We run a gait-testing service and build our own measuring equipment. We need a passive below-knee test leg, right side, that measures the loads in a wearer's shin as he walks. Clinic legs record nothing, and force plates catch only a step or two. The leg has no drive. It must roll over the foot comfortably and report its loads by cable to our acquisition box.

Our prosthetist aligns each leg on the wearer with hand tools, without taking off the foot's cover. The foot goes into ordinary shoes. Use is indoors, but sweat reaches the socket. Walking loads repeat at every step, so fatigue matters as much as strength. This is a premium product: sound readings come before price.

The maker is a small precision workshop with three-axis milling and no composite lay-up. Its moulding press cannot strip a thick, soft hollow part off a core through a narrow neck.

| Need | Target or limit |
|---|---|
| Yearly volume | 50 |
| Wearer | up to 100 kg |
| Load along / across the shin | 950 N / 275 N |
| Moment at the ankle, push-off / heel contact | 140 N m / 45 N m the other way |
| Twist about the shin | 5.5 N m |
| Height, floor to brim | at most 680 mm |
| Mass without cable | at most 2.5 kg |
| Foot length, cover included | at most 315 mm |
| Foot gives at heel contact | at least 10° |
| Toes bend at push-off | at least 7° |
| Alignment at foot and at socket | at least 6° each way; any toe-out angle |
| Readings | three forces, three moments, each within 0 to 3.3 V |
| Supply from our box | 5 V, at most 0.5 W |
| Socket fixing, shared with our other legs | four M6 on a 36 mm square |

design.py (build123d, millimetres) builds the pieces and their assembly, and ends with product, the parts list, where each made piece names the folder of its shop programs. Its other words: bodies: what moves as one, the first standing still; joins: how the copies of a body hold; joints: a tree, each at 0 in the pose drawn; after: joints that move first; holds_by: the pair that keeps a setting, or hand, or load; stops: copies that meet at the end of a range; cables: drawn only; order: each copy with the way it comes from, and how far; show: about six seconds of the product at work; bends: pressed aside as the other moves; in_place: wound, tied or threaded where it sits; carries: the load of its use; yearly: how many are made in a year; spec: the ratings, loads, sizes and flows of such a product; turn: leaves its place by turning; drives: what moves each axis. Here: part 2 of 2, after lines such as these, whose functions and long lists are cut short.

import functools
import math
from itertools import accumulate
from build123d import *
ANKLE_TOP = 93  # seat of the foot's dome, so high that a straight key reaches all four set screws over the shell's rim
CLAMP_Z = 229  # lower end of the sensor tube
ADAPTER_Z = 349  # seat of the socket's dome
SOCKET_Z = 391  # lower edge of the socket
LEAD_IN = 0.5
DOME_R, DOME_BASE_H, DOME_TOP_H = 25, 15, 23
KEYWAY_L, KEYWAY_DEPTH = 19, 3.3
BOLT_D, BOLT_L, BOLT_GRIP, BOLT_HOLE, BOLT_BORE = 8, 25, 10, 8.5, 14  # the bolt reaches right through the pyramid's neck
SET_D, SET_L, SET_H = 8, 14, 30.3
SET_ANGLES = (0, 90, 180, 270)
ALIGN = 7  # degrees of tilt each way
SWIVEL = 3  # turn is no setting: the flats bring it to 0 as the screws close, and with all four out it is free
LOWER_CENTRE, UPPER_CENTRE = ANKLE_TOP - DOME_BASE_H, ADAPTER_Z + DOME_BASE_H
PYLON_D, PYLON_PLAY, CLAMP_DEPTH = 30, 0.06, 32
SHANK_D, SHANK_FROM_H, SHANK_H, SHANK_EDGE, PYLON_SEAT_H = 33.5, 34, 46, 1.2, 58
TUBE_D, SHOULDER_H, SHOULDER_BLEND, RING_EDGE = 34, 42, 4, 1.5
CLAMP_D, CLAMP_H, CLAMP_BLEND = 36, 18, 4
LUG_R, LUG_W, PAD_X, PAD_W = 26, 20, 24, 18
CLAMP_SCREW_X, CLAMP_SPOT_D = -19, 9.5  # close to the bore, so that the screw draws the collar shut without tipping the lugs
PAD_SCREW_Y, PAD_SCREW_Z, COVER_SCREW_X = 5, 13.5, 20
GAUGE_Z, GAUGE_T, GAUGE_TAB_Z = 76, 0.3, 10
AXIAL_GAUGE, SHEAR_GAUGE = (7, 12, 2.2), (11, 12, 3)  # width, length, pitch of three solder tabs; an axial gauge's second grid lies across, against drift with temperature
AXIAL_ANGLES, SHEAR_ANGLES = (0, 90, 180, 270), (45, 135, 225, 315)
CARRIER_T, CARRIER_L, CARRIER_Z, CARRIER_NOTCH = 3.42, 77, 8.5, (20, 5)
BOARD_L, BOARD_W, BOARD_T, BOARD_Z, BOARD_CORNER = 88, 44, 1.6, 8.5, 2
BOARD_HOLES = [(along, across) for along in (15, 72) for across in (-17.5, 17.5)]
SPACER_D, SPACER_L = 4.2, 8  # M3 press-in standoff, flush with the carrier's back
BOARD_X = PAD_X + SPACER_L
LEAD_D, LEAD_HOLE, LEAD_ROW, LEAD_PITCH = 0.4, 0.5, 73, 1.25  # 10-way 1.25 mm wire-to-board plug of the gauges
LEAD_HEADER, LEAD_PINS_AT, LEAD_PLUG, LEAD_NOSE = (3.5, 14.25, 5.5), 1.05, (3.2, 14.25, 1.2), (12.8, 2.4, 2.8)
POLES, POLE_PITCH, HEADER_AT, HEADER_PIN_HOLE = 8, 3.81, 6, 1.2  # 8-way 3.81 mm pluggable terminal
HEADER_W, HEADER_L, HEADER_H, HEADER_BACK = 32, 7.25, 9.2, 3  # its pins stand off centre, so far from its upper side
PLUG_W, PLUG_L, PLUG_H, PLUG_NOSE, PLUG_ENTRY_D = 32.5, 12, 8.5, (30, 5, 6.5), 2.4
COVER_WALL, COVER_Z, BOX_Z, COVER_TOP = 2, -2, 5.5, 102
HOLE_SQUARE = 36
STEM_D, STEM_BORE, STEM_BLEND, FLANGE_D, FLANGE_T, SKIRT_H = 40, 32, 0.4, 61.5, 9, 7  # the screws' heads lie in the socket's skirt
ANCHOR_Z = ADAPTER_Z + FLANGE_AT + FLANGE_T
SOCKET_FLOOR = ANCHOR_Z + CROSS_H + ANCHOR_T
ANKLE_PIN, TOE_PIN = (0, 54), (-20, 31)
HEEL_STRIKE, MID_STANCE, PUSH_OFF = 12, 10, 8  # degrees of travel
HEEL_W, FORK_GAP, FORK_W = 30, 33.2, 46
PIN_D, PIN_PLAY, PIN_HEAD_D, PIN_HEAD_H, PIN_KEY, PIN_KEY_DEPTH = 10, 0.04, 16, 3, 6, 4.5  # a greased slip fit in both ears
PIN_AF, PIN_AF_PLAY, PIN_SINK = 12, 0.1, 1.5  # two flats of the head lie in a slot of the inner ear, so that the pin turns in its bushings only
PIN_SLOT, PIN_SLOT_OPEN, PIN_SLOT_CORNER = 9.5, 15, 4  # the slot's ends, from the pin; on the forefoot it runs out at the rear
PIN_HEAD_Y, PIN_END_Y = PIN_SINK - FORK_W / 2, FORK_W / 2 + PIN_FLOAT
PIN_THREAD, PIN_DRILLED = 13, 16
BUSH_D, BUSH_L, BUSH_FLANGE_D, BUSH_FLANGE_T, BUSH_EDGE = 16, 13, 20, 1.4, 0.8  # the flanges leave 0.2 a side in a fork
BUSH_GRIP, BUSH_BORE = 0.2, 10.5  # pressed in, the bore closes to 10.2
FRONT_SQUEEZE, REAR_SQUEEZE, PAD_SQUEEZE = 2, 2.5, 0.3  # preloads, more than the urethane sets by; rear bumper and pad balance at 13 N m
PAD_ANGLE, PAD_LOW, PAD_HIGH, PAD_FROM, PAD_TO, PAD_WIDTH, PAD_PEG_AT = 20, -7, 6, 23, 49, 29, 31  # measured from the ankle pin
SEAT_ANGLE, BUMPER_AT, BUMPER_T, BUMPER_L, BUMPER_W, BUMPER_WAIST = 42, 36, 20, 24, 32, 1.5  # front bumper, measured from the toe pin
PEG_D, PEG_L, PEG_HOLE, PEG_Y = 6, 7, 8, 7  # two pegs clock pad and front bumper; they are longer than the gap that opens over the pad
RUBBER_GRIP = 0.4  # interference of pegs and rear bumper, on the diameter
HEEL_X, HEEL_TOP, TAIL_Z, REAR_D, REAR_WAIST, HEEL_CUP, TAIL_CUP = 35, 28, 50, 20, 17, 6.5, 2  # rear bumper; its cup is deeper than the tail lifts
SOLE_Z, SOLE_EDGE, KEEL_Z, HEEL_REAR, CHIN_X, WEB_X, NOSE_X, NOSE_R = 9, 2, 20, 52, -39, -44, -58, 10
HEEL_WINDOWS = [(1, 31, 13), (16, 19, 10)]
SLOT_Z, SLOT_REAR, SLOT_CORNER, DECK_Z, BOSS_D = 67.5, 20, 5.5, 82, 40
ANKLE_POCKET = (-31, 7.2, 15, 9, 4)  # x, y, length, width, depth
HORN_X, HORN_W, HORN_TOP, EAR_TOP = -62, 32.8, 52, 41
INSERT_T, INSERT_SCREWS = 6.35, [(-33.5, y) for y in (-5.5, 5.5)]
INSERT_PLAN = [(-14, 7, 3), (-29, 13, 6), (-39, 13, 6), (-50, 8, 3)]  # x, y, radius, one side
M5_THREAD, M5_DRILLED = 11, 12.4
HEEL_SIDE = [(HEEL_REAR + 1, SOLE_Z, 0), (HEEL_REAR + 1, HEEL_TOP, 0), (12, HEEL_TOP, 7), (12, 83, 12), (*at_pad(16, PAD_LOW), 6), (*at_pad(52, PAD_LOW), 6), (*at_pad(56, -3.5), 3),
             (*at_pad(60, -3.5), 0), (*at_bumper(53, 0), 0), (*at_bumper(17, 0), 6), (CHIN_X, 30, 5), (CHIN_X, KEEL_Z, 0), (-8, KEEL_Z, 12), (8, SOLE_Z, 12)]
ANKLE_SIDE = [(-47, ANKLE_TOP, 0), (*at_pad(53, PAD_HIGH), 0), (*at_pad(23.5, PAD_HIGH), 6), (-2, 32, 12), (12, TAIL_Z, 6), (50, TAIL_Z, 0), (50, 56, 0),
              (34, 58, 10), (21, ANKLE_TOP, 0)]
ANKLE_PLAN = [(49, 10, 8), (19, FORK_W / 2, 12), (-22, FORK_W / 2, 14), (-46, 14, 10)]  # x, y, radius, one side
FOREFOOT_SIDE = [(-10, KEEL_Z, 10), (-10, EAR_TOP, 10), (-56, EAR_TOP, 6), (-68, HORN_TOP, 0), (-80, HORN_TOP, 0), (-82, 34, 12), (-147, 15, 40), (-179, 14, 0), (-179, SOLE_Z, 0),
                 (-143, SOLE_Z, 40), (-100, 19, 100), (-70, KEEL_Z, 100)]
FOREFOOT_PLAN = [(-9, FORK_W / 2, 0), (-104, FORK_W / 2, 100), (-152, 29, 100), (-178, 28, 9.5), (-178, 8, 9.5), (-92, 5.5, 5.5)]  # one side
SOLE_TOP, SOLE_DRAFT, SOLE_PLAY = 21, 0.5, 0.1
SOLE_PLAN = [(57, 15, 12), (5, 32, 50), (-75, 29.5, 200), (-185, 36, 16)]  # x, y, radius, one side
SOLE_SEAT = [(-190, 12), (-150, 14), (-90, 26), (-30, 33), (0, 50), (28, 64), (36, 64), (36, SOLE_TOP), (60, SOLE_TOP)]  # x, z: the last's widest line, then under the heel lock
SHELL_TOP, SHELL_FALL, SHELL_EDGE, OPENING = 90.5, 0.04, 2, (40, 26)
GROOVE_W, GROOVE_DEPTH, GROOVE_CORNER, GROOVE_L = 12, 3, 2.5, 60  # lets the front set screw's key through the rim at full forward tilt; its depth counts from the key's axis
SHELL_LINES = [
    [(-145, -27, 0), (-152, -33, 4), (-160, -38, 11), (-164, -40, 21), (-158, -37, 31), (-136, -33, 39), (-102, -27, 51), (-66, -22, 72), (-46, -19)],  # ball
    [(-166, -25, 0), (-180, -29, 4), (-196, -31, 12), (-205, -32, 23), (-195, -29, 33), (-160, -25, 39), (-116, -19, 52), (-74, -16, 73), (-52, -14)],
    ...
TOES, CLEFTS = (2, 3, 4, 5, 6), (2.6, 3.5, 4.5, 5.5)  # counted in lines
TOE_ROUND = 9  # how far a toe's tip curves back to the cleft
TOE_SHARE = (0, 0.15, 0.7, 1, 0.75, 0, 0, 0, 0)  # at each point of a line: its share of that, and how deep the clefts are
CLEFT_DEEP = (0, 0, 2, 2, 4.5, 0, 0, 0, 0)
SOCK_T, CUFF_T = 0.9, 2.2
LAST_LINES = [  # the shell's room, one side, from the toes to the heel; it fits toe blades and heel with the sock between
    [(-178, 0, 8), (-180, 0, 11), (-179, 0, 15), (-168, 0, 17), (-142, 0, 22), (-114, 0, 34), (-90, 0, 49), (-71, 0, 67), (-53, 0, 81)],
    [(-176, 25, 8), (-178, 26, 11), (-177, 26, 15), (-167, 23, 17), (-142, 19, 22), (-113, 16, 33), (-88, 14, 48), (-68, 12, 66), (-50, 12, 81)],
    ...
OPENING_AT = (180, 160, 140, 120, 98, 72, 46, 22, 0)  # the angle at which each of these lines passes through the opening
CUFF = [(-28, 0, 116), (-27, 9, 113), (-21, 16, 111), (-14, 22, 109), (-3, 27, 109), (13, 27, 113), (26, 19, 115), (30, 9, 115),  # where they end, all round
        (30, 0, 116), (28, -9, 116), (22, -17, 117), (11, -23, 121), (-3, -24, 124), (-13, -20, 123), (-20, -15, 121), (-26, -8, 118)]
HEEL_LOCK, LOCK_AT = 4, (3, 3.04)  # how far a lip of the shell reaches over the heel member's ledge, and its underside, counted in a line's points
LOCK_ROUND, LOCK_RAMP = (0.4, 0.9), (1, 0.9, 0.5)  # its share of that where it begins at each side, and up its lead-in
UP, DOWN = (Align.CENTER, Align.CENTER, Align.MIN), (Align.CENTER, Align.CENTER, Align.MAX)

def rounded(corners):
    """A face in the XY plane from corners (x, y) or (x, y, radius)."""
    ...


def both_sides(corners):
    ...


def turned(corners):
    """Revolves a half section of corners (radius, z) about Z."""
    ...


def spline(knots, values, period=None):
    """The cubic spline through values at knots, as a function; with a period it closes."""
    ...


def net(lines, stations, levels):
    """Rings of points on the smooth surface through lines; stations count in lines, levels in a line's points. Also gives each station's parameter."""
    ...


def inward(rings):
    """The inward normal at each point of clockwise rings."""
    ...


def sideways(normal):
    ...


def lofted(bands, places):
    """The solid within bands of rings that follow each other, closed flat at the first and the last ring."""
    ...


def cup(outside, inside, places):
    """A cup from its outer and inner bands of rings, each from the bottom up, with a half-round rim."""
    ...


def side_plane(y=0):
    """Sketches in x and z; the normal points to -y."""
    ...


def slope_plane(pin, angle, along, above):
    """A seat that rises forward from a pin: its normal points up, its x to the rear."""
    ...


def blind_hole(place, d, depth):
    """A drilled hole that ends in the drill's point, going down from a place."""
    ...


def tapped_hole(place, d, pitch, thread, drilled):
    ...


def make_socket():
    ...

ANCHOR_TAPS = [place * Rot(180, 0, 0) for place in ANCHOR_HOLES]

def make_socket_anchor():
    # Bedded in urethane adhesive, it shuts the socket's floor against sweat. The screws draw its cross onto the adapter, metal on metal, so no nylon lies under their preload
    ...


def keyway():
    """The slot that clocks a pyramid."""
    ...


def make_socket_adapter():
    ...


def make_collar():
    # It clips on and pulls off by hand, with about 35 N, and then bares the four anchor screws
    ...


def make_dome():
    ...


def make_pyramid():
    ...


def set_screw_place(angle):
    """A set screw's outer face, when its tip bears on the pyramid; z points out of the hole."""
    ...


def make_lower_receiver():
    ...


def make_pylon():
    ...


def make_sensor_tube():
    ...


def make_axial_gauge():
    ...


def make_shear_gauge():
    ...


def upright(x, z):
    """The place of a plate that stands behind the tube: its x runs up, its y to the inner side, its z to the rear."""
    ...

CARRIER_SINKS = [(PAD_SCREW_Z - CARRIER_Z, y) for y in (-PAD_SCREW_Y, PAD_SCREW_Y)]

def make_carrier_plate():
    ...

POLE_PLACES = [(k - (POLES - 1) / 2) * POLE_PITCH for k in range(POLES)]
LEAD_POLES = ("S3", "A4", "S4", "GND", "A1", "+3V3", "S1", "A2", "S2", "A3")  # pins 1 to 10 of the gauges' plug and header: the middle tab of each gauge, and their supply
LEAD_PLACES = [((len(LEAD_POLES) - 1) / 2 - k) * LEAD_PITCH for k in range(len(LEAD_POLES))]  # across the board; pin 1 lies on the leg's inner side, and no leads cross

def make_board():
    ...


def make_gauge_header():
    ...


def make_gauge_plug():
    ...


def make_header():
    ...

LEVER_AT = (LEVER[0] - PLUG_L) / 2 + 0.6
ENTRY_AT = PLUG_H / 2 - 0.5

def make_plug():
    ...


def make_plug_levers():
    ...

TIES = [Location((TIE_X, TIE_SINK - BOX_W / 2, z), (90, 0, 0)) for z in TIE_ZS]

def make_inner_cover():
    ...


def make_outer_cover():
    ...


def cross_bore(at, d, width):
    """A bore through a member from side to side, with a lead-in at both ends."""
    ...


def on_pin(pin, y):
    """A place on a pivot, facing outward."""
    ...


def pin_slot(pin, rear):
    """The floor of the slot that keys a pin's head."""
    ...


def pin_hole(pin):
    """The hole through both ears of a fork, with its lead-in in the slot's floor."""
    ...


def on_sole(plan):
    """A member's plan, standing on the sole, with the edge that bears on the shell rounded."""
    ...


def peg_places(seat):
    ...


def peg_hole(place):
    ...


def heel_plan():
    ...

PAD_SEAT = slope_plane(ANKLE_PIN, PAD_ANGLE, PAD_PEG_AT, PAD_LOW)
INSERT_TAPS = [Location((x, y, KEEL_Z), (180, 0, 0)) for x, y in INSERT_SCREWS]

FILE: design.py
def make_heel_member():
    # The ledge round the rear bumper's cup is what the shell's heel lock snaps over
    with BuildPart() as part:
        extrude(side_plane() * rounded(HEEL_SIDE), HEEL_W, both=True)
        add(on_sole(heel_plan()), mode=Mode.INTERSECT)
        for x, z, d in [(*ANKLE_PIN, BUSH_D), (*TOE_PIN, BUSH_D), *HEEL_WINDOWS]:
            add(cross_bore((x, z), d, HEEL_W), mode=Mode.SUBTRACT)
        with Locations((HEEL_X, 0, HEEL_TOP)):
            Cylinder(REAR_D / 2, HEEL_CUP, align=DOWN, mode=Mode.SUBTRACT)
        add([peg_hole(place) for place in peg_places(PAD_SEAT)], mode=Mode.SUBTRACT)
        add([tapped_hole(place, 5, 0.8, M5_THREAD, M5_DRILLED) for place in INSERT_TAPS], mode=Mode.SUBTRACT)
    return part.part


def ankle_slot():
    return both_sides([(SLOT_REAR, FORK_GAP / 2, SLOT_CORNER), (-60, FORK_GAP / 2, 0)])


def ankle_pockets():
    x, y, length, width, _ = ANKLE_POCKET
    with BuildSketch() as sketch, Locations((x, y), (x, -y)):
        SlotOverall(length, width)
    return sketch.faces()


def make_ankle_member():
    with BuildPart() as part:
        extrude(side_plane() * rounded(ANKLE_SIDE), FORK_W / 2, both=True)
        extrude(both_sides(ANKLE_PLAN), ANKLE_TOP, mode=Mode.INTERSECT)
        with BuildSketch(Plane.XY.offset(DECK_Z)):
            Rectangle(200, 2 * FORK_W)
            Circle(BOSS_D / 2, mode=Mode.SUBTRACT)
        extrude(amount=ANKLE_TOP - DECK_Z, mode=Mode.SUBTRACT)
        extrude(ankle_slot(), SLOT_Z, mode=Mode.SUBTRACT)
        extrude(pin_slot(ANKLE_PIN, PIN_SLOT), PIN_SINK, mode=Mode.SUBTRACT)
        add(pin_hole(ANKLE_PIN), mode=Mode.SUBTRACT)
        with Locations((HEEL_X, 0, TAIL_Z)):
            Cylinder(REAR_D / 2, TAIL_CUP, align=UP, mode=Mode.SUBTRACT)
        extrude(Pos(0, 0, ANKLE_TOP) * keyway(), -KEYWAY_DEPTH, mode=Mode.SUBTRACT)
        for pocket in ankle_pockets():
            extrude(Pos(0, 0, DECK_Z) * pocket, -ANKLE_POCKET[4], mode=Mode.SUBTRACT)
        with Locations(Location((0, 0, SLOT_Z), (180, 0, 0))):
            CounterBoreHole(BOLT_HOLE / 2, BOLT_BORE / 2, ANKLE_TOP - BOLT_GRIP - SLOT_Z)
    return part.part


def forefoot_slot():
    return both_sides([(0, FORK_GAP / 2, 0), (WEB_X, FORK_GAP / 2, SLOT_CORNER)])


def horn_plan():
    return both_sides([(0, HORN_W / 2, 0), (HORN_X - HORN_W / 2, HORN_W / 2, HORN_W / 2)])


BUMPER_SEAT = slope_plane(TOE_PIN, SEAT_ANGLE, BUMPER_AT, -BUMPER_T)


def make_forefoot_member():
    with BuildPart() as part:
        extrude(side_plane() * rounded(FOREFOOT_SIDE), FORK_W, both=True)
        add(on_sole(both_sides(FOREFOOT_PLAN)), mode=Mode.INTERSECT)
        with BuildSketch(Plane.XY.offset(EAR_TOP)):
            Rectangle(200, 2 * FORK_W)
            add(horn_plan(), mode=Mode.SUBTRACT)
        extrude(amount=EAR_TOP, mode=Mode.SUBTRACT)
        extrude(forefoot_slot(), ANKLE_TOP, mode=Mode.SUBTRACT)
        with Locations(BUMPER_SEAT):
            Box(100, FORK_GAP, 2 * BUMPER_T, align=UP, mode=Mode.SUBTRACT)
        add([peg_hole(place) for place in peg_places(BUMPER_SEAT)], mode=Mode.SUBTRACT)
        extrude(pin_slot(TOE_PIN, PIN_SLOT_OPEN), PIN_SINK, mode=Mode.SUBTRACT)
        add(pin_hole(TOE_PIN), mode=Mode.SUBTRACT)
    return part.part


def make_preload_insert():
    # Reaches under the forefoot's web and keeps 840 N on the front bumper; with its two screws it also bears 1000 N on top of the toes
    with BuildPart() as part:
        extrude(both_sides(INSERT_PLAN), INSERT_T)
        with Locations(*INSERT_SCREWS):
            Hole(5.5 / 2)
    return part.part


PIN_R, PIN_L, PIN_FLAT = (PIN_D - PIN_PLAY) / 2, PIN_END_Y - PIN_HEAD_Y, (PIN_AF - PIN_AF_PLAY) / 2
PIN_OUTSIDE = [(PIN_R - 1, -PIN_L), (PIN_R, 2 - PIN_L), (PIN_R, 0), (PIN_HEAD_D / 2, 0), (PIN_HEAD_D / 2, PIN_HEAD_H - 1), (PIN_HEAD_D / 2 - 1, PIN_HEAD_H)]


def make_pivot_pin():
    with BuildPart() as part:
        add(turned([(0, -PIN_L), *PIN_OUTSIDE, (0, PIN_HEAD_H)]))
        with Locations(*[(0, side * (PIN_FLAT + 2)) for side in (-1, 1)]):
            Box(PIN_HEAD_D, 4, PIN_HEAD_H, align=UP, mode=Mode.SUBTRACT)
        add(tapped_hole(Location((0, 0, -PIN_L), (180, 0, 0)), 6, 1, PIN_THREAD, PIN_DRILLED), mode=Mode.SUBTRACT)
        add(blind_hole(Pos(0, 0, PIN_HEAD_H), PIN_KEY, PIN_KEY_DEPTH + 1), mode=Mode.SUBTRACT)
        with BuildSketch(Plane.XY.offset(PIN_HEAD_H)):  # for a 6 mm hexagon key
            RegularPolygon((PIN_KEY + 0.05) / 2, 6, major_radius=False)
        extrude(amount=-PIN_KEY_DEPTH, mode=Mode.SUBTRACT)
    return part.part


def make_bushing():
    pressed, flange, bore = (BUSH_D + BUSH_GRIP) / 2, BUSH_FLANGE_D / 2, BUSH_BORE / 2
    with BuildPart() as part:
        add(turned([(bore, -BUSH_L), (BUSH_D / 2 - LEAD_IN, -BUSH_L), (pressed, 1 - BUSH_L), (pressed, 0), (flange, 0), (flange, BUSH_FLANGE_T - BUSH_EDGE),
                    (flange - 2 * BUSH_EDGE, BUSH_FLANGE_T), (bore + BUSH_EDGE, BUSH_FLANGE_T), (bore, BUSH_FLANGE_T - BUSH_EDGE)]))
    return part.part


REAR_H = TAIL_Z + TAIL_CUP - HEEL_TOP + HEEL_CUP + REAR_SQUEEZE


def make_rear_bumper():
    foot, head = (REAR_D + RUBBER_GRIP) / 2, REAR_D / 2 - LEAD_IN  # the head is slack in the tail's cup, which lifts off it late in a step
    with BuildPart() as part:
        add(turned([(0, 0), (foot, 0, 0.8), (foot, HEEL_CUP + 1, 3), (REAR_WAIST / 2, (REAR_H + HEEL_CUP) / 2, 25), (head, REAR_H - 5, 3), (head, REAR_H, 1.5), (0, REAR_H)]))
    return part.part


def pegs():
    """The two pegs under a pad or bumper, with tapered tips."""
    r = (PEG_D + RUBBER_GRIP) / 2
    return [place * turned([(0, 0), (r, 0), (r, 2 - PEG_L), (r - 0.8, -PEG_L), (0, -PEG_L)]) for place in peg_places(Plane.XY)]


def make_front_bumper():
    high = BUMPER_T + FRONT_SQUEEZE
    with BuildPart() as part:
        for z, waist in ((0, 0), (high / 2, BUMPER_WAIST), (high, 0)):
            with BuildSketch(Plane.XY.offset(z)):
                SlotOverall(BUMPER_W - 2 * waist, BUMPER_L - 2 * waist, rotation=90)
        loft()
        add(pegs())
    return part.part


def make_mid_stance_pad():
    front, rear = PAD_PEG_AT - PAD_TO, PAD_PEG_AT - PAD_FROM
    with BuildPart() as part:
        extrude(both_sides([(rear, PAD_WIDTH / 2, 2), (front + 5, PAD_WIDTH / 2, 4), (front, PAD_WIDTH / 2 - 5, 4)]), PAD_HIGH - PAD_LOW + PAD_SQUEEZE)
        add(pegs())
    return part.part


def on_rim(x, y, above=0):
    return Vector(x, y, SHELL_TOP - SHELL_FALL * x + above)


@functools.cache
def shell_body():
    """The foot's outside with its toes and its rounded rim."""
    lines = [[*line[:-1], tuple(on_rim(*line[-1], -SHELL_EDGE))] for line in SHELL_LINES]
    steps = [10 if int(CLEFTS[0]) <= k <= CLEFTS[-1] else 3 for k in range(len(lines))]
    stations, levels = [k + i / n for k, n in enumerate(steps) for i in range(n)], [j / 3 for j in range(3 * len(lines[0]) - 2)]
    rings, places = net(lines, stations, levels)
    share, deep = (spline(range(len(sizes)), sizes) for sizes in (TOE_SHARE, CLEFT_DEEP))
    back, cleft = [], []
    for s, widest in zip(stations, rings[levels.index(3)]):
        toe = sum(s > c + 1e-6 for c in CLEFTS)
        beside = max(TOES[0] - s, s - TOES[-1], 0)
        across = 0 if beside else min(abs((s - TOES[toe]) / (CLEFTS[max(min(toe - (s < TOES[toe]), len(CLEFTS) - 1), 0)] - TOES[toe])), 1)
        cleft.append(1 - math.sqrt(1 - across**2))
        back.append(0 if beside else lines[TOES[toe]][3][0] + TOE_ROUND * cleft[-1] - widest.X)
    shaped = [[p + Vector(b * share(level), 0, 0) + n * (deep(level) * c) if 0 < level < 5 else p for p, n, b, c in zip(row, normals, back, cleft)]
              for row, normals, level in zip(rings, inward(rings), levels)]
    shaped[0] = [Vector(p.X, p.Y, 0) for p in shaped[0]]
    edge = [[on_rim(*tuple(p + sideways(n) * (1.5 * SHELL_EDGE * t**1.5))[:2], -SHELL_EDGE * (1 - t) ** 1.5) for p, n in zip(shaped[-1], inward(shaped[-2:])[-1])] for t in (1 / 3, 2 / 3, 1)]
    return lofted([shaped, [shaped[-1], *edge]], places)


@functools.cache
def sock_rings():
    """Rings on the sock's outside, which up to the opening is the shell's inside, and their stations' parameters."""
    side = [[*line, tuple(on_rim(OPENING[0] * math.cos(math.radians(a)), OPENING[1] * math.sin(math.radians(a)), -SHELL_EDGE))] for line, a in zip(LAST_LINES, OPENING_AT)]
    lines = [[*line, top] for line, top in zip(side + [[(x, -y, z) for x, y, z in line] for line in side[-2:0:-1]], CUFF)]
    rings, places = net(lines, [k / 3 for k in range(3 * len(lines))], SOCK_LEVELS)
    half = [0] * (3 * len(LAST_LINES) - 11) + [*LOCK_ROUND] + [1] * 6
    shares, first = half + [1] + half[:0:-1], SOCK_LEVELS.index(LOCK_AT[1])
    for k, (ramp, normals) in enumerate(zip(LOCK_RAMP, inward(rings)[first:]), first):
        rings[k] = [p + sideways(n) * (HEEL_LOCK * ramp * share) for p, n, share in zip(rings[k], normals, shares)]
    return rings, places


SOCK_LEVELS = sorted([j / 3 for j in range(3 * len(LAST_LINES[0]) + 4)] + [LOCK_AT[1]])


def in_bands(rings):
    """The sock's rings in bands that end at each point of its lines, and at the lip's tip."""
    ends = [k for k, height in enumerate(SOCK_LEVELS) if height % 1 == 0 or height in LOCK_AT]
    return [rings[a:b + 1] for a, b in zip(ends, ends[1:])]


@functools.cache
def shell_last():
    """The room inside the shell, up through its opening."""
    rings, places = sock_rings()
    *bands, cuff = in_bands(rings)
    return lofted([*bands, [cuff[0], [p + Vector(0, 0, 2 * SHELL_EDGE) for p in cuff[0]]]], places)


def sole_room(play=0, top=ANKLE_TOP):
    """The opening in the shell's underside, from just below the floor up to its seat."""
    with BuildPart() as part:
        with BuildSketch(Plane.XY.offset(-1)):
            add(both_sides([(x - math.copysign(play, x), y - play, r) for x, y, r in SOLE_PLAN]))
        extrude(amount=top + 1, taper=SOLE_DRAFT)
        extrude(side_plane() * rounded([*SOLE_SEAT, (SOLE_SEAT[-1][0], -2), (SOLE_SEAT[0][0], -2)]), FORK_W, both=True, mode=Mode.INTERSECT)
    return part.part


def key_groove():
    """The way of a straight key to the front set screw, when the pylon is tilted fully forward."""
    key = Pos(0, 0, LOWER_CENTRE) * Rot(0, -ALIGN, 0) * set_screw_place(180)
    return key * Solid.extrude(both_sides([(GROOVE_DEPTH, GROOVE_W / 2, GROOVE_CORNER), (-12, GROOVE_W / 2, 0)]), (0, 0, GROOVE_L))


def make_foot_shell():
    # Self-skinned urethane foam of 45 Shore A, which fills out the foot. The toe blades lie in its pocket, and its lip locks over the heel member; a shoehorn levers it on and off
    with BuildPart() as part:
        add(shell_body())
        add(shell_last(), mode=Mode.SUBTRACT)
        add(sole_room(), mode=Mode.SUBTRACT)
        add(key_groove(), mode=Mode.SUBTRACT)
    return part.part


def make_sole():
    with BuildPart() as part:
        add(shell_body())
        add(sole_room(SOLE_PLAY, SOLE_TOP), mode=Mode.INTERSECT)
        add(shell_last(), mode=Mode.SUBTRACT)
    return part.part


def make_sock():
    rings, places = sock_rings()
    thickness = [SOCK_T] * (len(rings) - 3) + [(SOCK_T + CUFF_T) / 2, CUFF_T, CUFF_T]
    inside = [[p + n * t for p, n in zip(row, normals)] for row, normals, t in zip(rings, inward(rings), thickness)]
    inside[0] = [Vector(p.X, p.Y, SOLE_Z) for p in inside[0]]
    with BuildPart() as part:
        add(cup(in_bands(rings), in_bands(inside), places))
    return part.part


# ================================================================ standard parts
def screw(head, d, length, key, key_depth):
    """A socket screw from its head's corners, which run from the shank to the top."""
    tip = min(0.6, d / 8)
    with BuildPart() as part:
        add(turned([(0, -length), (d / 2 - tip, -length), (d / 2, tip - length), *head, (0, head[-1][1])]))
        with BuildSketch(Plane.XY.offset(head[-1][1])):
            RegularPolygon(key / 2, 6, major_radius=False)
        extrude(amount=-key_depth, mode=Mode.SUBTRACT)
    return part.part


def cap_screw(d, length, head_d, key):
    return screw([(d / 2, 0), (head_d / 2, 0), (head_d / 2, 0.9 * d), (head_d / 2 - d / 12, d)], d, length, key, 0.55 * d)


def button_screw(d, length, key):
    head_r, high = {3: 5.7, 5: 9.5, 6: 10.5}[d] / 2, 0.55 * d
    return screw([(d / 2, 0), (head_r, 0), (head_r, 0.15 * high), (0.8 * head_r, 0.7 * high, d / 2), (0.7 * key, high)], d, length, key, 0.6 * high)


def countersunk_screw(d, length, key):
    return screw([(d / 2, -0.62 * d), (1.12 * d, 0)], d, length, key, 0.44 * d)


def make_set_screw():
    return screw([(SET_D / 2, 0)], SET_D, SET_L, 4, 5.5)


def make_cover_tie_screw():
    with BuildPart() as part:
        add(turned([(0, -9.5), (0.2, -9.5), (1.1, -7.7), (1.1, 0), (2.1, 0), (2.1, 1.8, 0.8), (0, 1.8)]))
        with Locations((0, 0, 1.8)):
            Box(2.2, 0.5, 1, align=DOWN, mode=Mode.SUBTRACT)
            Box(0.5, 2.2, 1, align=DOWN, mode=Mode.SUBTRACT)
    return part.part


def sleeve(bore, outside, length):
    with BuildPart() as part:
        Cylinder(outside / 2, length, align=UP)
        Hole(bore / 2)
    return part.part


# ================================================================ places
LOWER = Pos(0, 0, LOWER_CENTRE)
UPPER = Pos(0, 0, UPPER_CENTRE) * Rot(180, 0, 0)
MODULE = Pos(0, 0, CLAMP_Z)
BOARD = MODULE * upright(BOARD_X, BOARD_Z)
CARRIER = MODULE * upright(PAD_X, CARRIER_Z)
HEADER = BOARD * Pos(HEADER_AT, 0, BOARD_T)
PLUG = HEADER * Pos(0, 0, HEADER_H)
GAUGE_HEADER = MODULE * Pos(BOARD_X - LEAD_HEADER[0] / 2, 0, BOARD_Z + LEAD_ROW - LEAD_PINS_AT)
GAUGE_PLUG = GAUGE_HEADER * Pos(0, 0, LEAD_HEADER[2])
SET_SCREWS = [coupling * set_screw_place(a) for coupling in (LOWER, UPPER) for a in SET_ANGLES]
CLAMP_SCREW = MODULE * Location((CLAMP_SCREW_X, LUG_W / 2, CLAMP_H / 2), (-90, 0, 0))
PINS = (TOE_PIN, ANKLE_PIN)


if __name__ == "__main__":
    dome, pyramid, bolt, set_screw = make_dome(), make_pyramid(), cap_screw(BOLT_D, BOLT_L, 13, 6), make_set_screw()
    bushing, pivot_pin, pin_washer, pin_screw = make_bushing(), make_pivot_pin(), sleeve(6.4, 12, 1.6), button_screw(6, 12, 4)
    axial_gauge, shear_gauge, spacer = make_axial_gauge(), make_shear_gauge(), sleeve(3, SPACER_D, SPACER_L)
    carrier_screw, board_screw, cover_screw, anchor_screw = countersunk_screw(3, 8, 2), button_screw(3, 8, 2), button_screw(3, 6, 2), cap_screw(6, 20, 10, 5)
    insert_screw, tie_screw = button_screw(5, 16, 3), make_cover_tie_screw()
    assembly = Compound(children=[
        make_foot_shell(),  # Foot shell-1
        make_sole(),  # Sole-1
        make_sock(),  # Sock-1
        make_forefoot_member(),  # Forefoot member-1
        make_heel_member(),  # Heel member-1
        make_ankle_member(),  # Ankle member-1
        *[on_pin(pin, side * HEEL_W / 2) * bushing for pin in PINS for side in (-1, 1)],  # Bushing
        *[on_pin(pin, PIN_HEAD_Y) * pivot_pin for pin in PINS],  # Pivot pin
        *[on_pin(pin, PIN_END_Y) * pin_washer for pin in PINS],  # Pin washer
        *[on_pin(pin, PIN_END_Y + 1.6) * pin_screw for pin in PINS],  # Pin screw
        BUMPER_SEAT.location * make_front_bumper(),  # Front bumper-1
        Pos(HEEL_X, 0, HEEL_TOP - HEEL_CUP) * make_rear_bumper(),  # Rear bumper-1
        PAD_SEAT.location * make_mid_stance_pad(),  # Mid-stance pad-1
        Pos(0, 0, KEEL_Z - INSERT_T) * make_preload_insert(),  # Preload insert-1
        *[place * Pos(0, 0, INSERT_T) * insert_screw for place in INSERT_TAPS],  # Insert screw
        *[coupling * dome for coupling in (LOWER, UPPER)],  # Dome
        *[coupling * pyramid for coupling in (LOWER, UPPER)],  # Pyramid
        *[coupling * Location((0, 0, DOME_BASE_H - BOLT_GRIP), (180, 0, 0)) * bolt for coupling in (LOWER, UPPER)],  # Pyramid bolt
        *[place * set_screw for place in SET_SCREWS],  # Set screw
        LOWER * make_lower_receiver(),  # Lower receiver-1
        LOWER * Pos(0, 0, PYLON_SEAT_H) * make_pylon(),  # Pylon-1
        MODULE * make_sensor_tube(),  # Sensor tube-1
        CLAMP_SCREW * cap_screw(5, LUG_W, 8.5, 4),  # Clamp screw-1
        *[MODULE * Location((0, 0, GAUGE_Z), (0, 0, a)) * axial_gauge for a in AXIAL_ANGLES],  # Axial gauge
        *[MODULE * Location((0, 0, GAUGE_Z), (0, 0, a)) * shear_gauge for a in SHEAR_ANGLES],  # Shear gauge
        CARRIER * make_carrier_plate(),  # Carrier plate-1
        *[CARRIER * Pos(x, y, CARRIER_T) * carrier_screw for x, y in CARRIER_SINKS],  # Carrier screw
        *[BOARD * Pos(x, y, -SPACER_L) * spacer for x, y in BOARD_HOLES],  # Spacer
        BOARD * make_board(),  # Amplifier board-1
        *[BOARD * Pos(x, y, BOARD_T) * board_screw for x, y in BOARD_HOLES],  # Board screw
        GAUGE_HEADER * make_gauge_header(),  # Gauge header-1
        GAUGE_PLUG * make_gauge_plug(),  # Gauge plug-1
        HEADER * make_header(),  # Header-1
        PLUG * make_plug(),  # Plug-1
        PLUG * Pos(LEVER_AT, 0, PLUG_H) * make_plug_levers(),  # Plug levers-1
        MODULE * make_inner_cover(),  # Inner cover-1
        MODULE * make_outer_cover(),  # Outer cover-1
        *[MODULE * Location((COVER_SCREW_X, y, COVER_Z), (180, 0, 0)) * cover_screw for y in (-PAD_SCREW_Y, PAD_SCREW_Y)],  # Cover screw
        *[MODULE * place * tie_screw for place in TIES],  # Cover tie screw
        Pos(0, 0, ADAPTER_Z) * make_socket_adapter(),  # Socket adapter-1
        Pos(0, 0, ADAPTER_Z) * make_collar(),  # Collar-1
        Pos(0, 0, SOCKET_Z) * make_socket(),  # Socket-1
        Pos(0, 0, ANCHOR_Z) * make_socket_anchor(),  # Socket anchor-1
        *[Pos(0, 0, ANCHOR_Z - FLANGE_T) * place * anchor_screw for place in ANCHOR_TAPS],  # Anchor screw
    ])

# ================================================================ cables
GAUGES = {f"{kind}{n}": ((angle - 1 + 180) % 360 - 179, size[2]) for kind, angles, size in (("A", AXIAL_ANGLES, AXIAL_GAUGE), ("S", SHEAR_ANGLES, SHEAR_GAUGE))
          for n, angle in enumerate(angles, 1)}  # angle and pitch of tabs
ROUND_THE_TUBE = sorted(GAUGES, key=GAUGES.get)
SUPPLY, LEAD_COLOURS = {"+3V3": 1, "GND": -1}, {"+3V3": "red", "GND": "black"}
TAB_R, TAB_Z = TUBE_D / 2 + 0.8, CLAMP_Z + GAUGE_Z + GAUGE_TAB_Z


def polar(radius, angle, height):
    return [radius * math.cos(math.radians(angle)), radius * math.sin(math.radians(angle)), height]


def tab_angle(name, side=0):
    """side: 1 for a gauge's tab on the supply, -1 for that on ground; the even gauges are fed the other way round."""
    angle, pitch = GAUGES[name]
    return angle + math.degrees(pitch / (TUBE_D / 2)) * side * (1 if int(name[1]) % 2 else -1)


def lead_route(pole, across):
    """A lead runs up from its tab, round the tube beside the receiver's shoulder, and over the carrier down into the gauges' plug, in line with its pin on the board."""
    angle, y = tab_angle("A1", SUPPLY[pole]) if pole in SUPPLY else tab_angle(pole), (BOARD * Pos(LEAD_ROW, across)).position.Y
    side, end = math.copysign(1, angle), (GAUGE_PLUG * Pos(0, y)).position
    route = [["module", polar(TAB_R, angle, TAB_Z), polar(0.1, angle, 1)]]
    route += [["module", polar(TAB_R + 0.2, side * a, TAB_Z + 2.4 + abs(angle) / 90), polar(1, side * (a - 90), 0)] for a in range(int(abs(angle)) - 12, 24, -25)]
    return route + [["module", [PAD_X + 2, y, end.Z + 5], [1, 0, 0]], ["module", list(end + Vector(0, 0, LEAD_PLUG[2])), [0, 0, -1]], ["module", list(end), [0, 0, -1]]]


def link_route(first, second, side):
    """Supply and ground go on from gauge to gauge, in links that lie under the gauges' coat."""
    a, b, r = tab_angle(first, side), tab_angle(second, side), TAB_R + 1.1 + 0.3 * side
    return [["module", polar(TAB_R, a, TAB_Z), polar(1, a + 20, 0.5)], *(["module", polar(r, c, TAB_Z + 1.2), polar(1, c + 90, 0)] for c in (a + 7, b - 7)),
            ["module", polar(TAB_R, b, TAB_Z), polar(1, b + 160, -0.5)]]


CABLE_D, SHRINK_D, CORE_D = 6.5, 9, 1.4
CORE_COLOURS = ("red", "black", "#d9541e", "#b3261e", "#e8e2d0", "#2e7d4f", "#e8e2d0", "#d8c24a")
CABLE_WAY = [((58, 1.5, 226), (0.2, -0.1, -1)), ((60, -1.5, 205), (0.03, -0.03, -1)), ((62.5, -2.5, 163), (0.06, -0.04, -1))]

# It turns up and rises beside the socket, to a clip on the belt at the wearer's waist
CABLE_RISE = [((81, 21, 131), (0.6, 0.8, 0)), ((99, 45, 163), (0, 0, 1)), ((92, 52, 340), (-0.04, 0.03, 1)), ((84, 58, 520), (-0.04, 0.03, 1)), ((78, 62, 690), (-0.03, 0.02, 1))]


def core_route(k):
    """A core runs from its terminal in the plug down into the shrink sleeve."""
    start, turn = (PLUG * Pos(-PLUG_L / 2 + 3.5, POLE_PLACES[k], ENTRY_AT)).position, 2 * math.pi * k / POLES
    end = Vector(CABLE_WAY[0][0]) + Vector(2 * math.sin(turn), 2.4 * math.cos(turn), -3)
    return [["module", list(start), [0, 0, -1]], ["module", list(start - Vector(0, 0, 3.5)), [0, 0, -1]], ["module", list(end), list(CABLE_WAY[0][1])]]


# ================================================================ the product
def copies(name, *numbers):
    return [f"{name}-{n}" for n in numbers]


def made(name, material, finish):
    return {name: {"folder": name.lower().replace(" ", "_").replace("-", "_"), "material": material, "finish": finish}}


def outward(place):
    return list(Plane(place).z_dir)


ALLOY, OVERAGED, SKIN, BLUE = "aluminium 7075-T6", "aluminium 7075-T73", "#dcb66e", "#14357f"  # the receivers are overaged, against cracks under constant tension
TERMINAL = "pluggable terminal block 8-way 3.81 mm, 160 V 8 A, spring-cage plug"
BACKED_OFF = 4 * 360  # frees a set screw for the whole tilt
SET_JOINTS = [f"{coupling} {side} screw" for coupling, sides in (("lower", ("rear", "outer", "front", "inner")), ("upper", ("rear", "inner", "front", "outer"))) for side in sides]
loose, tight = (lambda names, to=to: {name: to for name in names} for to in (BACKED_OFF, 0))

product = {
    "name": "Instrumented below-knee test leg",
    "yearly": 50,
    "pieces": {
        **made("Socket", "PA12", f"{SKIN} paint"),
        **made("Socket anchor", "aluminium 6061-T6", "#c8c8c8 anodised aluminium"),
        **made("Socket adapter", ALLOY, "#c8c8c8 anodised aluminium"),
        **made("Collar", "PA12", "black plastic"),
        **made("Dome", ALLOY, "black anodised aluminium"),
        **made("Pyramid", "alloy steel 42CrMo4", "nickel"),
        **made("Sensor tube", OVERAGED, "polished aluminium"),
        **made("Carrier plate", "aluminium 5052-H32", "aluminium"),
        **made("Amplifier board", "FR4", "green plastic"),
        **made("Inner cover", "PA12", "black plastic"),
        **made("Outer cover", "PA12", "black plastic"),
        **made("Pylon", ALLOY, f"{BLUE} anodised aluminium"),
        **made("Lower receiver", OVERAGED, f"{BLUE} anodised aluminium"),
        **made("Ankle member", ALLOY, "#3a3a3a anodised aluminium"),
        **made("Heel member", ALLOY, "black anodised aluminium"),
        **made("Forefoot member", ALLOY, "black anodised aluminium"),
        **made("Pivot pin", "stainless steel 420", "stainless steel"),
        **made("Bushing", "rubber", "#c9a23a rubber"),
        **made("Front bumper", "rubber", "black rubber"),
        **made("Rear bumper", "rubber", "black rubber"),
        **made("Mid-stance pad", "rubber", "#26204a rubber"),
        **made("Preload insert", "stainless steel 420", "stainless steel"),
        **made("Foot shell", "foam", f"{SKIN} rubber"),
        **made("Sole", "foam", f"{SKIN} rubber"),
        "Sock": {"bought": "knitted polyethylene foot sock, size 28", "material": "fabric", "finish": "white fabric", "grams": 20},
        "Axial gauge": {"bought": "foil strain gauge, two grids at 0 and 90 degrees, 350 ohm, encapsulated", "material": "polyimide", "finish": "#c07a2a plastic", "grams": 0.06},
        "Shear gauge": {"bought": "foil strain gauge, two grids at 45 degrees, 350 ohm, encapsulated", "material": "polyimide", "finish": "#c07a2a plastic", "grams": 0.1},
        "Gauge header": {"bought": "wire-to-board pin header, 10-way 1.25 mm, right angle, 125 V 1 A", "material": "PA6", "finish": "#e8e2d0 plastic", "grams": 0.3},
        "Gauge plug": {"bought": "wire-to-board crimp housing with contacts, 10-way 1.25 mm, 125 V 1 A", "material": "PA6", "finish": "#e8e2d0 plastic", "grams": 0.2},
        "Header": {"bought": "pin header for pluggable terminal block, 8-way 3.81 mm, upright, 160 V 8 A", "material": "PA6", "finish": "#58b060 plastic", "grams": 2.5},
        "Plug": {"bought": TERMINAL, "material": "PA6", "finish": "#58b060 plastic", "grams": 7},
        "Plug levers": {"bought": TERMINAL, "material": "PA6", "finish": "#e0861e plastic", "grams": 0.5},
        "Spacer": {"bought": "STANDOFF M3x8"},
        "Set screw": {"bought": "ISO4026 M8x14", "finish": "blackened steel"},
        "Pyramid bolt": {"bought": "ISO4762 M8x25"},
        "Anchor screw": {"bought": "ISO4762 M6x20"},
        "Clamp screw": {"bought": "ISO4762 M5x20", "finish": "blackened steel"},
        "Carrier screw": {"bought": "ISO10642 M3x8"},
        "Board screw": {"bought": "ISO7380 M3x8"},
        "Cover screw": {"bought": "ISO7380 M3x6", "finish": "blackened steel"},
        "Cover tie screw": {"bought": "TAPPING 2.2x9.5", "finish": "blackened steel"},
        "Pin screw": {"bought": "ISO7380 M6x12"},
        "Pin washer": {"bought": "ISO7089 M6"},
        "Insert screw": {"bought": "ISO7380 M5x16"},
    },
    "bodies": {
        "forefoot": ["Foot shell-1", "Sole-1", "Sock-1", "Forefoot member-1", "Front bumper-1", "Pivot pin-1", "Pin washer-1", "Pin screw-1"],
        "heel": ["Heel member-1", *copies("Bushing", 1, 2, 3, 4), "Rear bumper-1", "Mid-stance pad-1", "Preload insert-1", *copies("Insert screw", 1, 2)],
        "ankle": ["Ankle member-1", "Pivot pin-2", "Pin washer-2", "Pin screw-2", "Dome-1", "Pyramid-1", "Pyramid bolt-1"],
        "pylon": ["Lower receiver-1", "Pylon-1"],
        "module": ["Sensor tube-1", "Clamp screw-1", *copies("Axial gauge", 1, 2, 3, 4), *copies("Shear gauge", 1, 2, 3, 4), "Carrier plate-1", *copies("Carrier screw", 1, 2),
                   *copies("Spacer", 1, 2, 3, 4), "Amplifier board-1", *copies("Board screw", 1, 2, 3, 4), "Gauge header-1", "Gauge plug-1", "Header-1", "Plug-1", "Plug levers-1",
                   "Inner cover-1", "Outer cover-1", *copies("Cover screw", 1, 2), *copies("Cover tie screw", 1, 2)],
        "socket": ["Socket-1", "Socket anchor-1", "Socket adapter-1", "Collar-1", *copies("Anchor screw", 1, 2, 3, 4), "Dome-2", "Pyramid-2", "Pyramid bolt-2"],
        **{name: [f"Set screw-{n}"] for n, name in enumerate(SET_JOINTS, 1)},
    },
    "joins": [
        ["Pylon-1", "Lower receiver-1", "glue"],
        ["Collar-1", "Socket adapter-1", "snap"],
        ["Socket anchor-1", "Socket-1", "glue"],
        ["Sole-1", "Foot shell-1", "glue"],
        *[[name, "Sensor tube-1", "glue"] for kind in ("Axial gauge", "Shear gauge") for name in copies(kind, 1, 2, 3, 4)],
        *[[name, "Amplifier board-1", "solder"] for name in ("Header-1", "Gauge header-1")],
        # The plugs are held by the friction of their contacts, and pulled off by hand
        ["Plug-1", "Header-1", "press"],
        ["Gauge plug-1", "Gauge header-1", "press"],
        *[[name, "Carrier plate-1", "press"] for name in copies("Spacer", 1, 2, 3, 4)],
        *[[name, "Heel member-1", "press"] for name in (*copies("Bushing", 1, 2, 3, 4), "Rear bumper-1", "Mid-stance pad-1")],
        ["Front bumper-1", "Forefoot member-1", "press"],
        ["Foot shell-1", "Sock-1", "snap"],  # the shell's heel lock snaps over the heel member's ledge, with the sock between
    ],
    # The leg is passive: its wearer moves it, and bumpers and pad bring it back. Positive angles of the two pivots lean it forward.
    "joints": [
        # Bumpers and pad end these ranges softly, and the bushings also give a degree or two of roll and twist
        {"name": "forefoot", "type": "hinge", "on": "forefoot", "moves": "heel", "at": [TOE_PIN[0], 0, TOE_PIN[1]], "axis": [0, -1, 0], "range": [0, PUSH_OFF]},
        {"name": "ankle", "type": "hinge", "on": "heel", "moves": "ankle", "at": [ANKLE_PIN[0], 0, ANKLE_PIN[1]], "axis": [0, -1, 0], "range": [-HEEL_STRIKE, MID_STANCE]},
        {"name": "lower alignment", "type": "ball", "on": "ankle", "moves": "pylon", "at": [0, 0, LOWER_CENTRE], "axis": [0, 0, 1],
         "range": {"tilt": [-ALIGN, ALIGN], "lean": [-ALIGN, ALIGN], "turn": [-SWIVEL, SWIVEL]}, "after": loose(SET_JOINTS[:4]), "holds_by": ["Set screw-1", "Pyramid-1"]},
        # It turns only once the clamp screw is slackened by a turn, and then the module also lifts off the pylon
        {"name": "tube clamp", "type": "hinge", "on": "pylon", "moves": "module", "at": [0, 0, CLAMP_Z + CLAMP_DEPTH / 2], "axis": [0, 0, 1], "holds_by": ["Sensor tube-1", "Pylon-1"]},
        {"name": "upper alignment", "type": "ball", "on": "module", "moves": "socket", "at": [0, 0, UPPER_CENTRE], "axis": [0, 0, 1],
         "range": {"tilt": [-ALIGN, ALIGN], "lean": [-ALIGN, ALIGN], "turn": [-SWIVEL, SWIVEL]}, "after": loose(SET_JOINTS[4:]), "holds_by": ["Set screw-5", "Pyramid-2"]},
        # These ranges hold for the upright leg. With the leg tilted fully toward it, a set screw goes 960 degrees further in, and every screw can be turned right out
        *[{"name": name, "type": "screw", "on": "pylon" if k < 4 else "module", "moves": name, "at": list(place.position), "axis": outward(place), "pitch": 1.25, "range": [0, BACKED_OFF]}
          for k, (name, place) in enumerate(zip(SET_JOINTS, SET_SCREWS))],
    ],
    "stops": [{"joint": "forefoot", "at": 0, "between": ["Preload insert-1", "Forefoot member-1"]}],
    # Front bumper, pad and the shell's foam are squeezed as the foot moves; rear bumper and sock are also pressed aside
    "bends": [["Rear bumper-1", "Ankle member-1"], *[["Sock-1", name] for name in ("Heel member-1", "Ankle member-1", "Lower receiver-1", *copies("Set screw", 1, 2, 3, 4))]],
    "drives": [],
    # Supply: 5 V, 0.08 A, from the acquisition box through cores 1 (plus) and 2 (ground) of the grey cable, the plug and the header.
    # Gauges and chips: 3.3 V, 0.08 A, from the board's regulator. Each gauge is a half bridge on the tube, whose middle tab goes through the gauges' plug to an amplifier of its own.
    # Outputs: Fx, Fy, Fz, Mx, My and Mz on cores 3 to 8, each 1.65 V +-1.6 V. The zero button goes to the board's controller. There is no motor, brake or stop circuit.
    "cables": [
        *[{"d": LEAD_D, "finish": f"{LEAD_COLOURS.get(pole, '#e8e2d0')} plastic", "through": lead_route(pole, across)} for pole, across in zip(LEAD_POLES, LEAD_PLACES)],
        *[{"d": LEAD_D, "finish": f"{LEAD_COLOURS[pole]} plastic", "through": link_route(*pair, side)} for pole, side in SUPPLY.items() for pair in zip(ROUND_THE_TUBE, ROUND_THE_TUBE[1:])],
        *[{"d": CORE_D, "finish": f"{colour} plastic", "through": core_route(k)} for k, colour in enumerate(CORE_COLOURS)],
        {"d": SHRINK_D, "finish": "#4a4a42 rubber", "through": [["module", *point] for point in CABLE_WAY]},
        {"d": CABLE_D, "finish": "#85887c plastic", "through": [["module", *CABLE_WAY[-1]], *[["module" if point[0][2] < ADAPTER_Z else "socket", *point] for point in CABLE_RISE]]},
    ],
    # Thread locker on all screws in metal. Torques in N m: pyramid bolts 30 (class 10.9), clamp screw 5 (12.9; no more in this aluminium collar), anchor screws 8, insert screws 5, pin screws 4, M3 screws 0.6.
    "order": [
        {"put": ["Heel member-1"]},
        {"put": copies("Bushing", 1, 3), "from": [0, -1, 0], "travel": 20},
        {"put": copies("Bushing", 2, 4), "from": [0, 1, 0], "travel": 20},
        {"group": "forefoot", "steps": [{"put": ["Forefoot member-1"]}, {"put": ["Front bumper-1"], "from": outward(BUMPER_SEAT.location), "travel": 40}]},
        {"put": ["@forefoot"], "from": [-1, 0, -0.3], "travel": 70},
        {"put": ["Pivot pin-1"], "from": [0, -1, 0], "travel": 55},
        {"put": ["Pin washer-1"], "from": [0, 1, 0], "travel": 10},
        {"put": ["Pin screw-1"], "from": [0, 1, 0], "travel": 20},
        # The forefoot is pinned with its bumper slack, and the insert's screws then draw it up to its preload
        {"put": ["Preload insert-1"], "from": [0, 0, -1], "travel": 20},
        {"put": copies("Insert screw", 1, 2), "from": [0, 0, -1], "travel": 30},
        {"put": ["Rear bumper-1"], "from": [0, 0, 1], "travel": 30},
        {"put": ["Mid-stance pad-1"], "from": outward(PAD_SEAT.location), "travel": 25},
        {"group": "ankle", "steps": [
            {"put": ["Ankle member-1"]},
            {"put": ["Dome-1"], "from": [0, 0, 1], "travel": 15},
            {"put": ["Pyramid-1"], "from": [0, 0, 1], "travel": 20},
            {"put": ["Pyramid bolt-1"], "from": [0, 0, -1], "travel": 70}]},
        {"put": ["@ankle"], "from": [0, 0, 1], "travel": 45},
        # A hand clamp holds the ankle member down on bumper and pad while its pin slides in or out
        {"put": ["Pivot pin-2"], "from": [0, -1, 0], "travel": 55},
        {"put": ["Pin washer-2"], "from": [0, 1, 0], "travel": 10},
        {"put": ["Pin screw-2"], "from": [0, 1, 0], "travel": 20},
        {"group": "pylon", "steps": [{"put": ["Lower receiver-1"]}, {"put": ["Pylon-1"], "from": [0, 0, 1], "travel": 60}]},
        {"put": ["@pylon"], "from": [0, 0, 1], "travel": 25},
        *[{"put": [f"Set screw-{n}"], "from": outward(SET_SCREWS[n - 1]), "travel": 20} for n in (1, 2, 3, 4)],
        # The sock is pulled on, and the shell stretched and levered over it
        {"put": ["Sock-1"], "in_place": "opened"},
        {"group": "shell", "steps": [{"put": ["Foot shell-1"]}, {"put": ["Sole-1"], "from": [0, 0, -1], "travel": 40}]},
        {"put": ["@shell"], "in_place": "opened"},
        {"group": "module", "steps": [
            {"put": ["Sensor tube-1"]},
            # The gauges are bonded, wired and then coated against damp
            *[{"put": [f"{kind}-{n}"], "from": [math.cos(math.radians(a)), math.sin(math.radians(a)), 0], "travel": 20}
              for kind, angles in (("Axial gauge", AXIAL_ANGLES), ("Shear gauge", SHEAR_ANGLES)) for n, a in enumerate(angles, 1)],
            {"group": "carrier", "steps": [{"put": ["Carrier plate-1"]}, {"put": copies("Spacer", 1, 2, 3, 4), "from": [-1, 0, 0], "travel": 15}]},
            {"put": ["@carrier"], "from": [1, 0, 0], "travel": 20},
            {"put": copies("Carrier screw", 1, 2), "from": [1, 0, 0], "travel": 15},
            {"group": "board", "steps": [{"put": ["Amplifier board-1"]}, {"put": ["Header-1"], "from": [1, 0, 0], "travel": 10}, {"put": ["Gauge header-1"], "from": [-1, 0, 0], "travel": 10}]},
            {"put": ["@board"], "from": [1, 0, 0], "travel": 20},
            {"put": copies("Board screw", 1, 2, 3, 4), "from": [1, 0, 0], "travel": 20},
            {"put": ["Gauge plug-1"], "from": [0, 0, 1], "travel": 40},
            {"put": ["Inner cover-1"], "from": [0, -1, 0], "travel": 40},
            {"put": ["Outer cover-1"], "from": [0, 1, 0], "travel": 60},
            {"put": copies("Cover tie screw", 1, 2), "from": [0, -1, 0], "travel": 15},
            {"put": copies("Cover screw", 1, 2), "from": [0, 0, -1], "travel": 15}]},
        {"put": ["@module"], "from": [0, 0, 1], "travel": 40},
        {"put": ["Clamp screw-1"], "from": [0, 1, 0], "travel": 30},
        {"group": "socket", "steps": [
            {"put": ["Socket adapter-1"]},
            {"put": ["Dome-2"], "from": [0, 0, -1], "travel": 15},
            {"put": ["Pyramid-2"], "from": [0, 0, -1], "travel": 20},
            {"put": ["Pyramid bolt-2"], "from": [0, 0, 1], "travel": 80},
            {"put": ["Socket-1"], "from": [0, 0, 1], "travel": 25},
            {"put": ["Socket anchor-1"], "from": [0, 0, 1], "travel": 230},
            {"put": copies("Anchor screw", 1, 2, 3, 4), "from": [0, 0, -1], "travel": 30},
            {"put": ["Collar-1"], "from": [0, 0, -1], "travel": 70}]},
        # For service, two neighbouring set screws free the socket, the other two keep its alignment, and the collar pulls off over the pyramid
        {"put": ["@socket"], "from": [0, 0, 1], "travel": 25},
        *[{"put": [f"Set screw-{n}"], "from": outward(SET_SCREWS[n - 1]), "travel": 20} for n in (5, 6, 7, 8)],
        {"put": ["Plug-1", "Plug levers-1"], "from": [1, 0, 0], "travel": 15},
    ],
    "show": [
        {"move": {"ankle": -HEEL_STRIKE}, "seconds": 0.7},
        {"move": {"ankle": 4}, "seconds": 0.8},
        {"move": {"ankle": 2, "forefoot": PUSH_OFF}, "seconds": 0.6},
        {"move": {"ankle": 0, "forefoot": 0}, "seconds": 0.6},
        {"move": loose(SET_JOINTS), "seconds": 0.4},
        {"move": {"lower alignment.tilt": ALIGN, "upper alignment.tilt": -ALIGN}, "seconds": 0.6},
        {"move": {"lower alignment.tilt": 0, "upper alignment.tilt": 0, "lower alignment.lean": ALIGN, "upper alignment.lean": -ALIGN}, "seconds": 0.7},
        {"move": {"lower alignment.lean": 0, "upper alignment.lean": 0, "tube clamp": 25}, "seconds": 0.7},
        {"move": {"tube clamp": 0}, "seconds": 0.5},
        {"move": tight(SET_JOINTS), "seconds": 0.4},
    ],
    # A 100 kg wearer bears on the socket's walls and bar, and their load line runs down the pylon
    "carries": [{"on": ["Socket-1"], "newtons": 1000}],
    "spec": {
        "grams": 2000,
        "size": [None, None, 616],
        "volts": 5,
        "watts": 0.4,
        # Walking, below the socket: 950 N along the pylon, 275 N across it, and 5.5 N m of torsion; at push-off, 140 N m about the ankle pin and 120 about the forefoot pin
        "loads": [{"on": "Socket-1", "newtons": 950, "way": [0, 0, -1], "at": [0, 0, SOCKET_FLOOR]},
                  {"on": "Socket adapter-1", "newtons": 275, "way": [-1, 0, 0], "at": [0, 0, UPPER_CENTRE]},
                  {"joint": "tube clamp", "newton_metres": 5.5}, {"joint": "ankle", "newton_metres": 140}, {"joint": "forefoot", "newton_metres": 120}],
        "mates": [["Socket adapter-1", f"holes {HOLE_SQUARE}"]],
    },
}
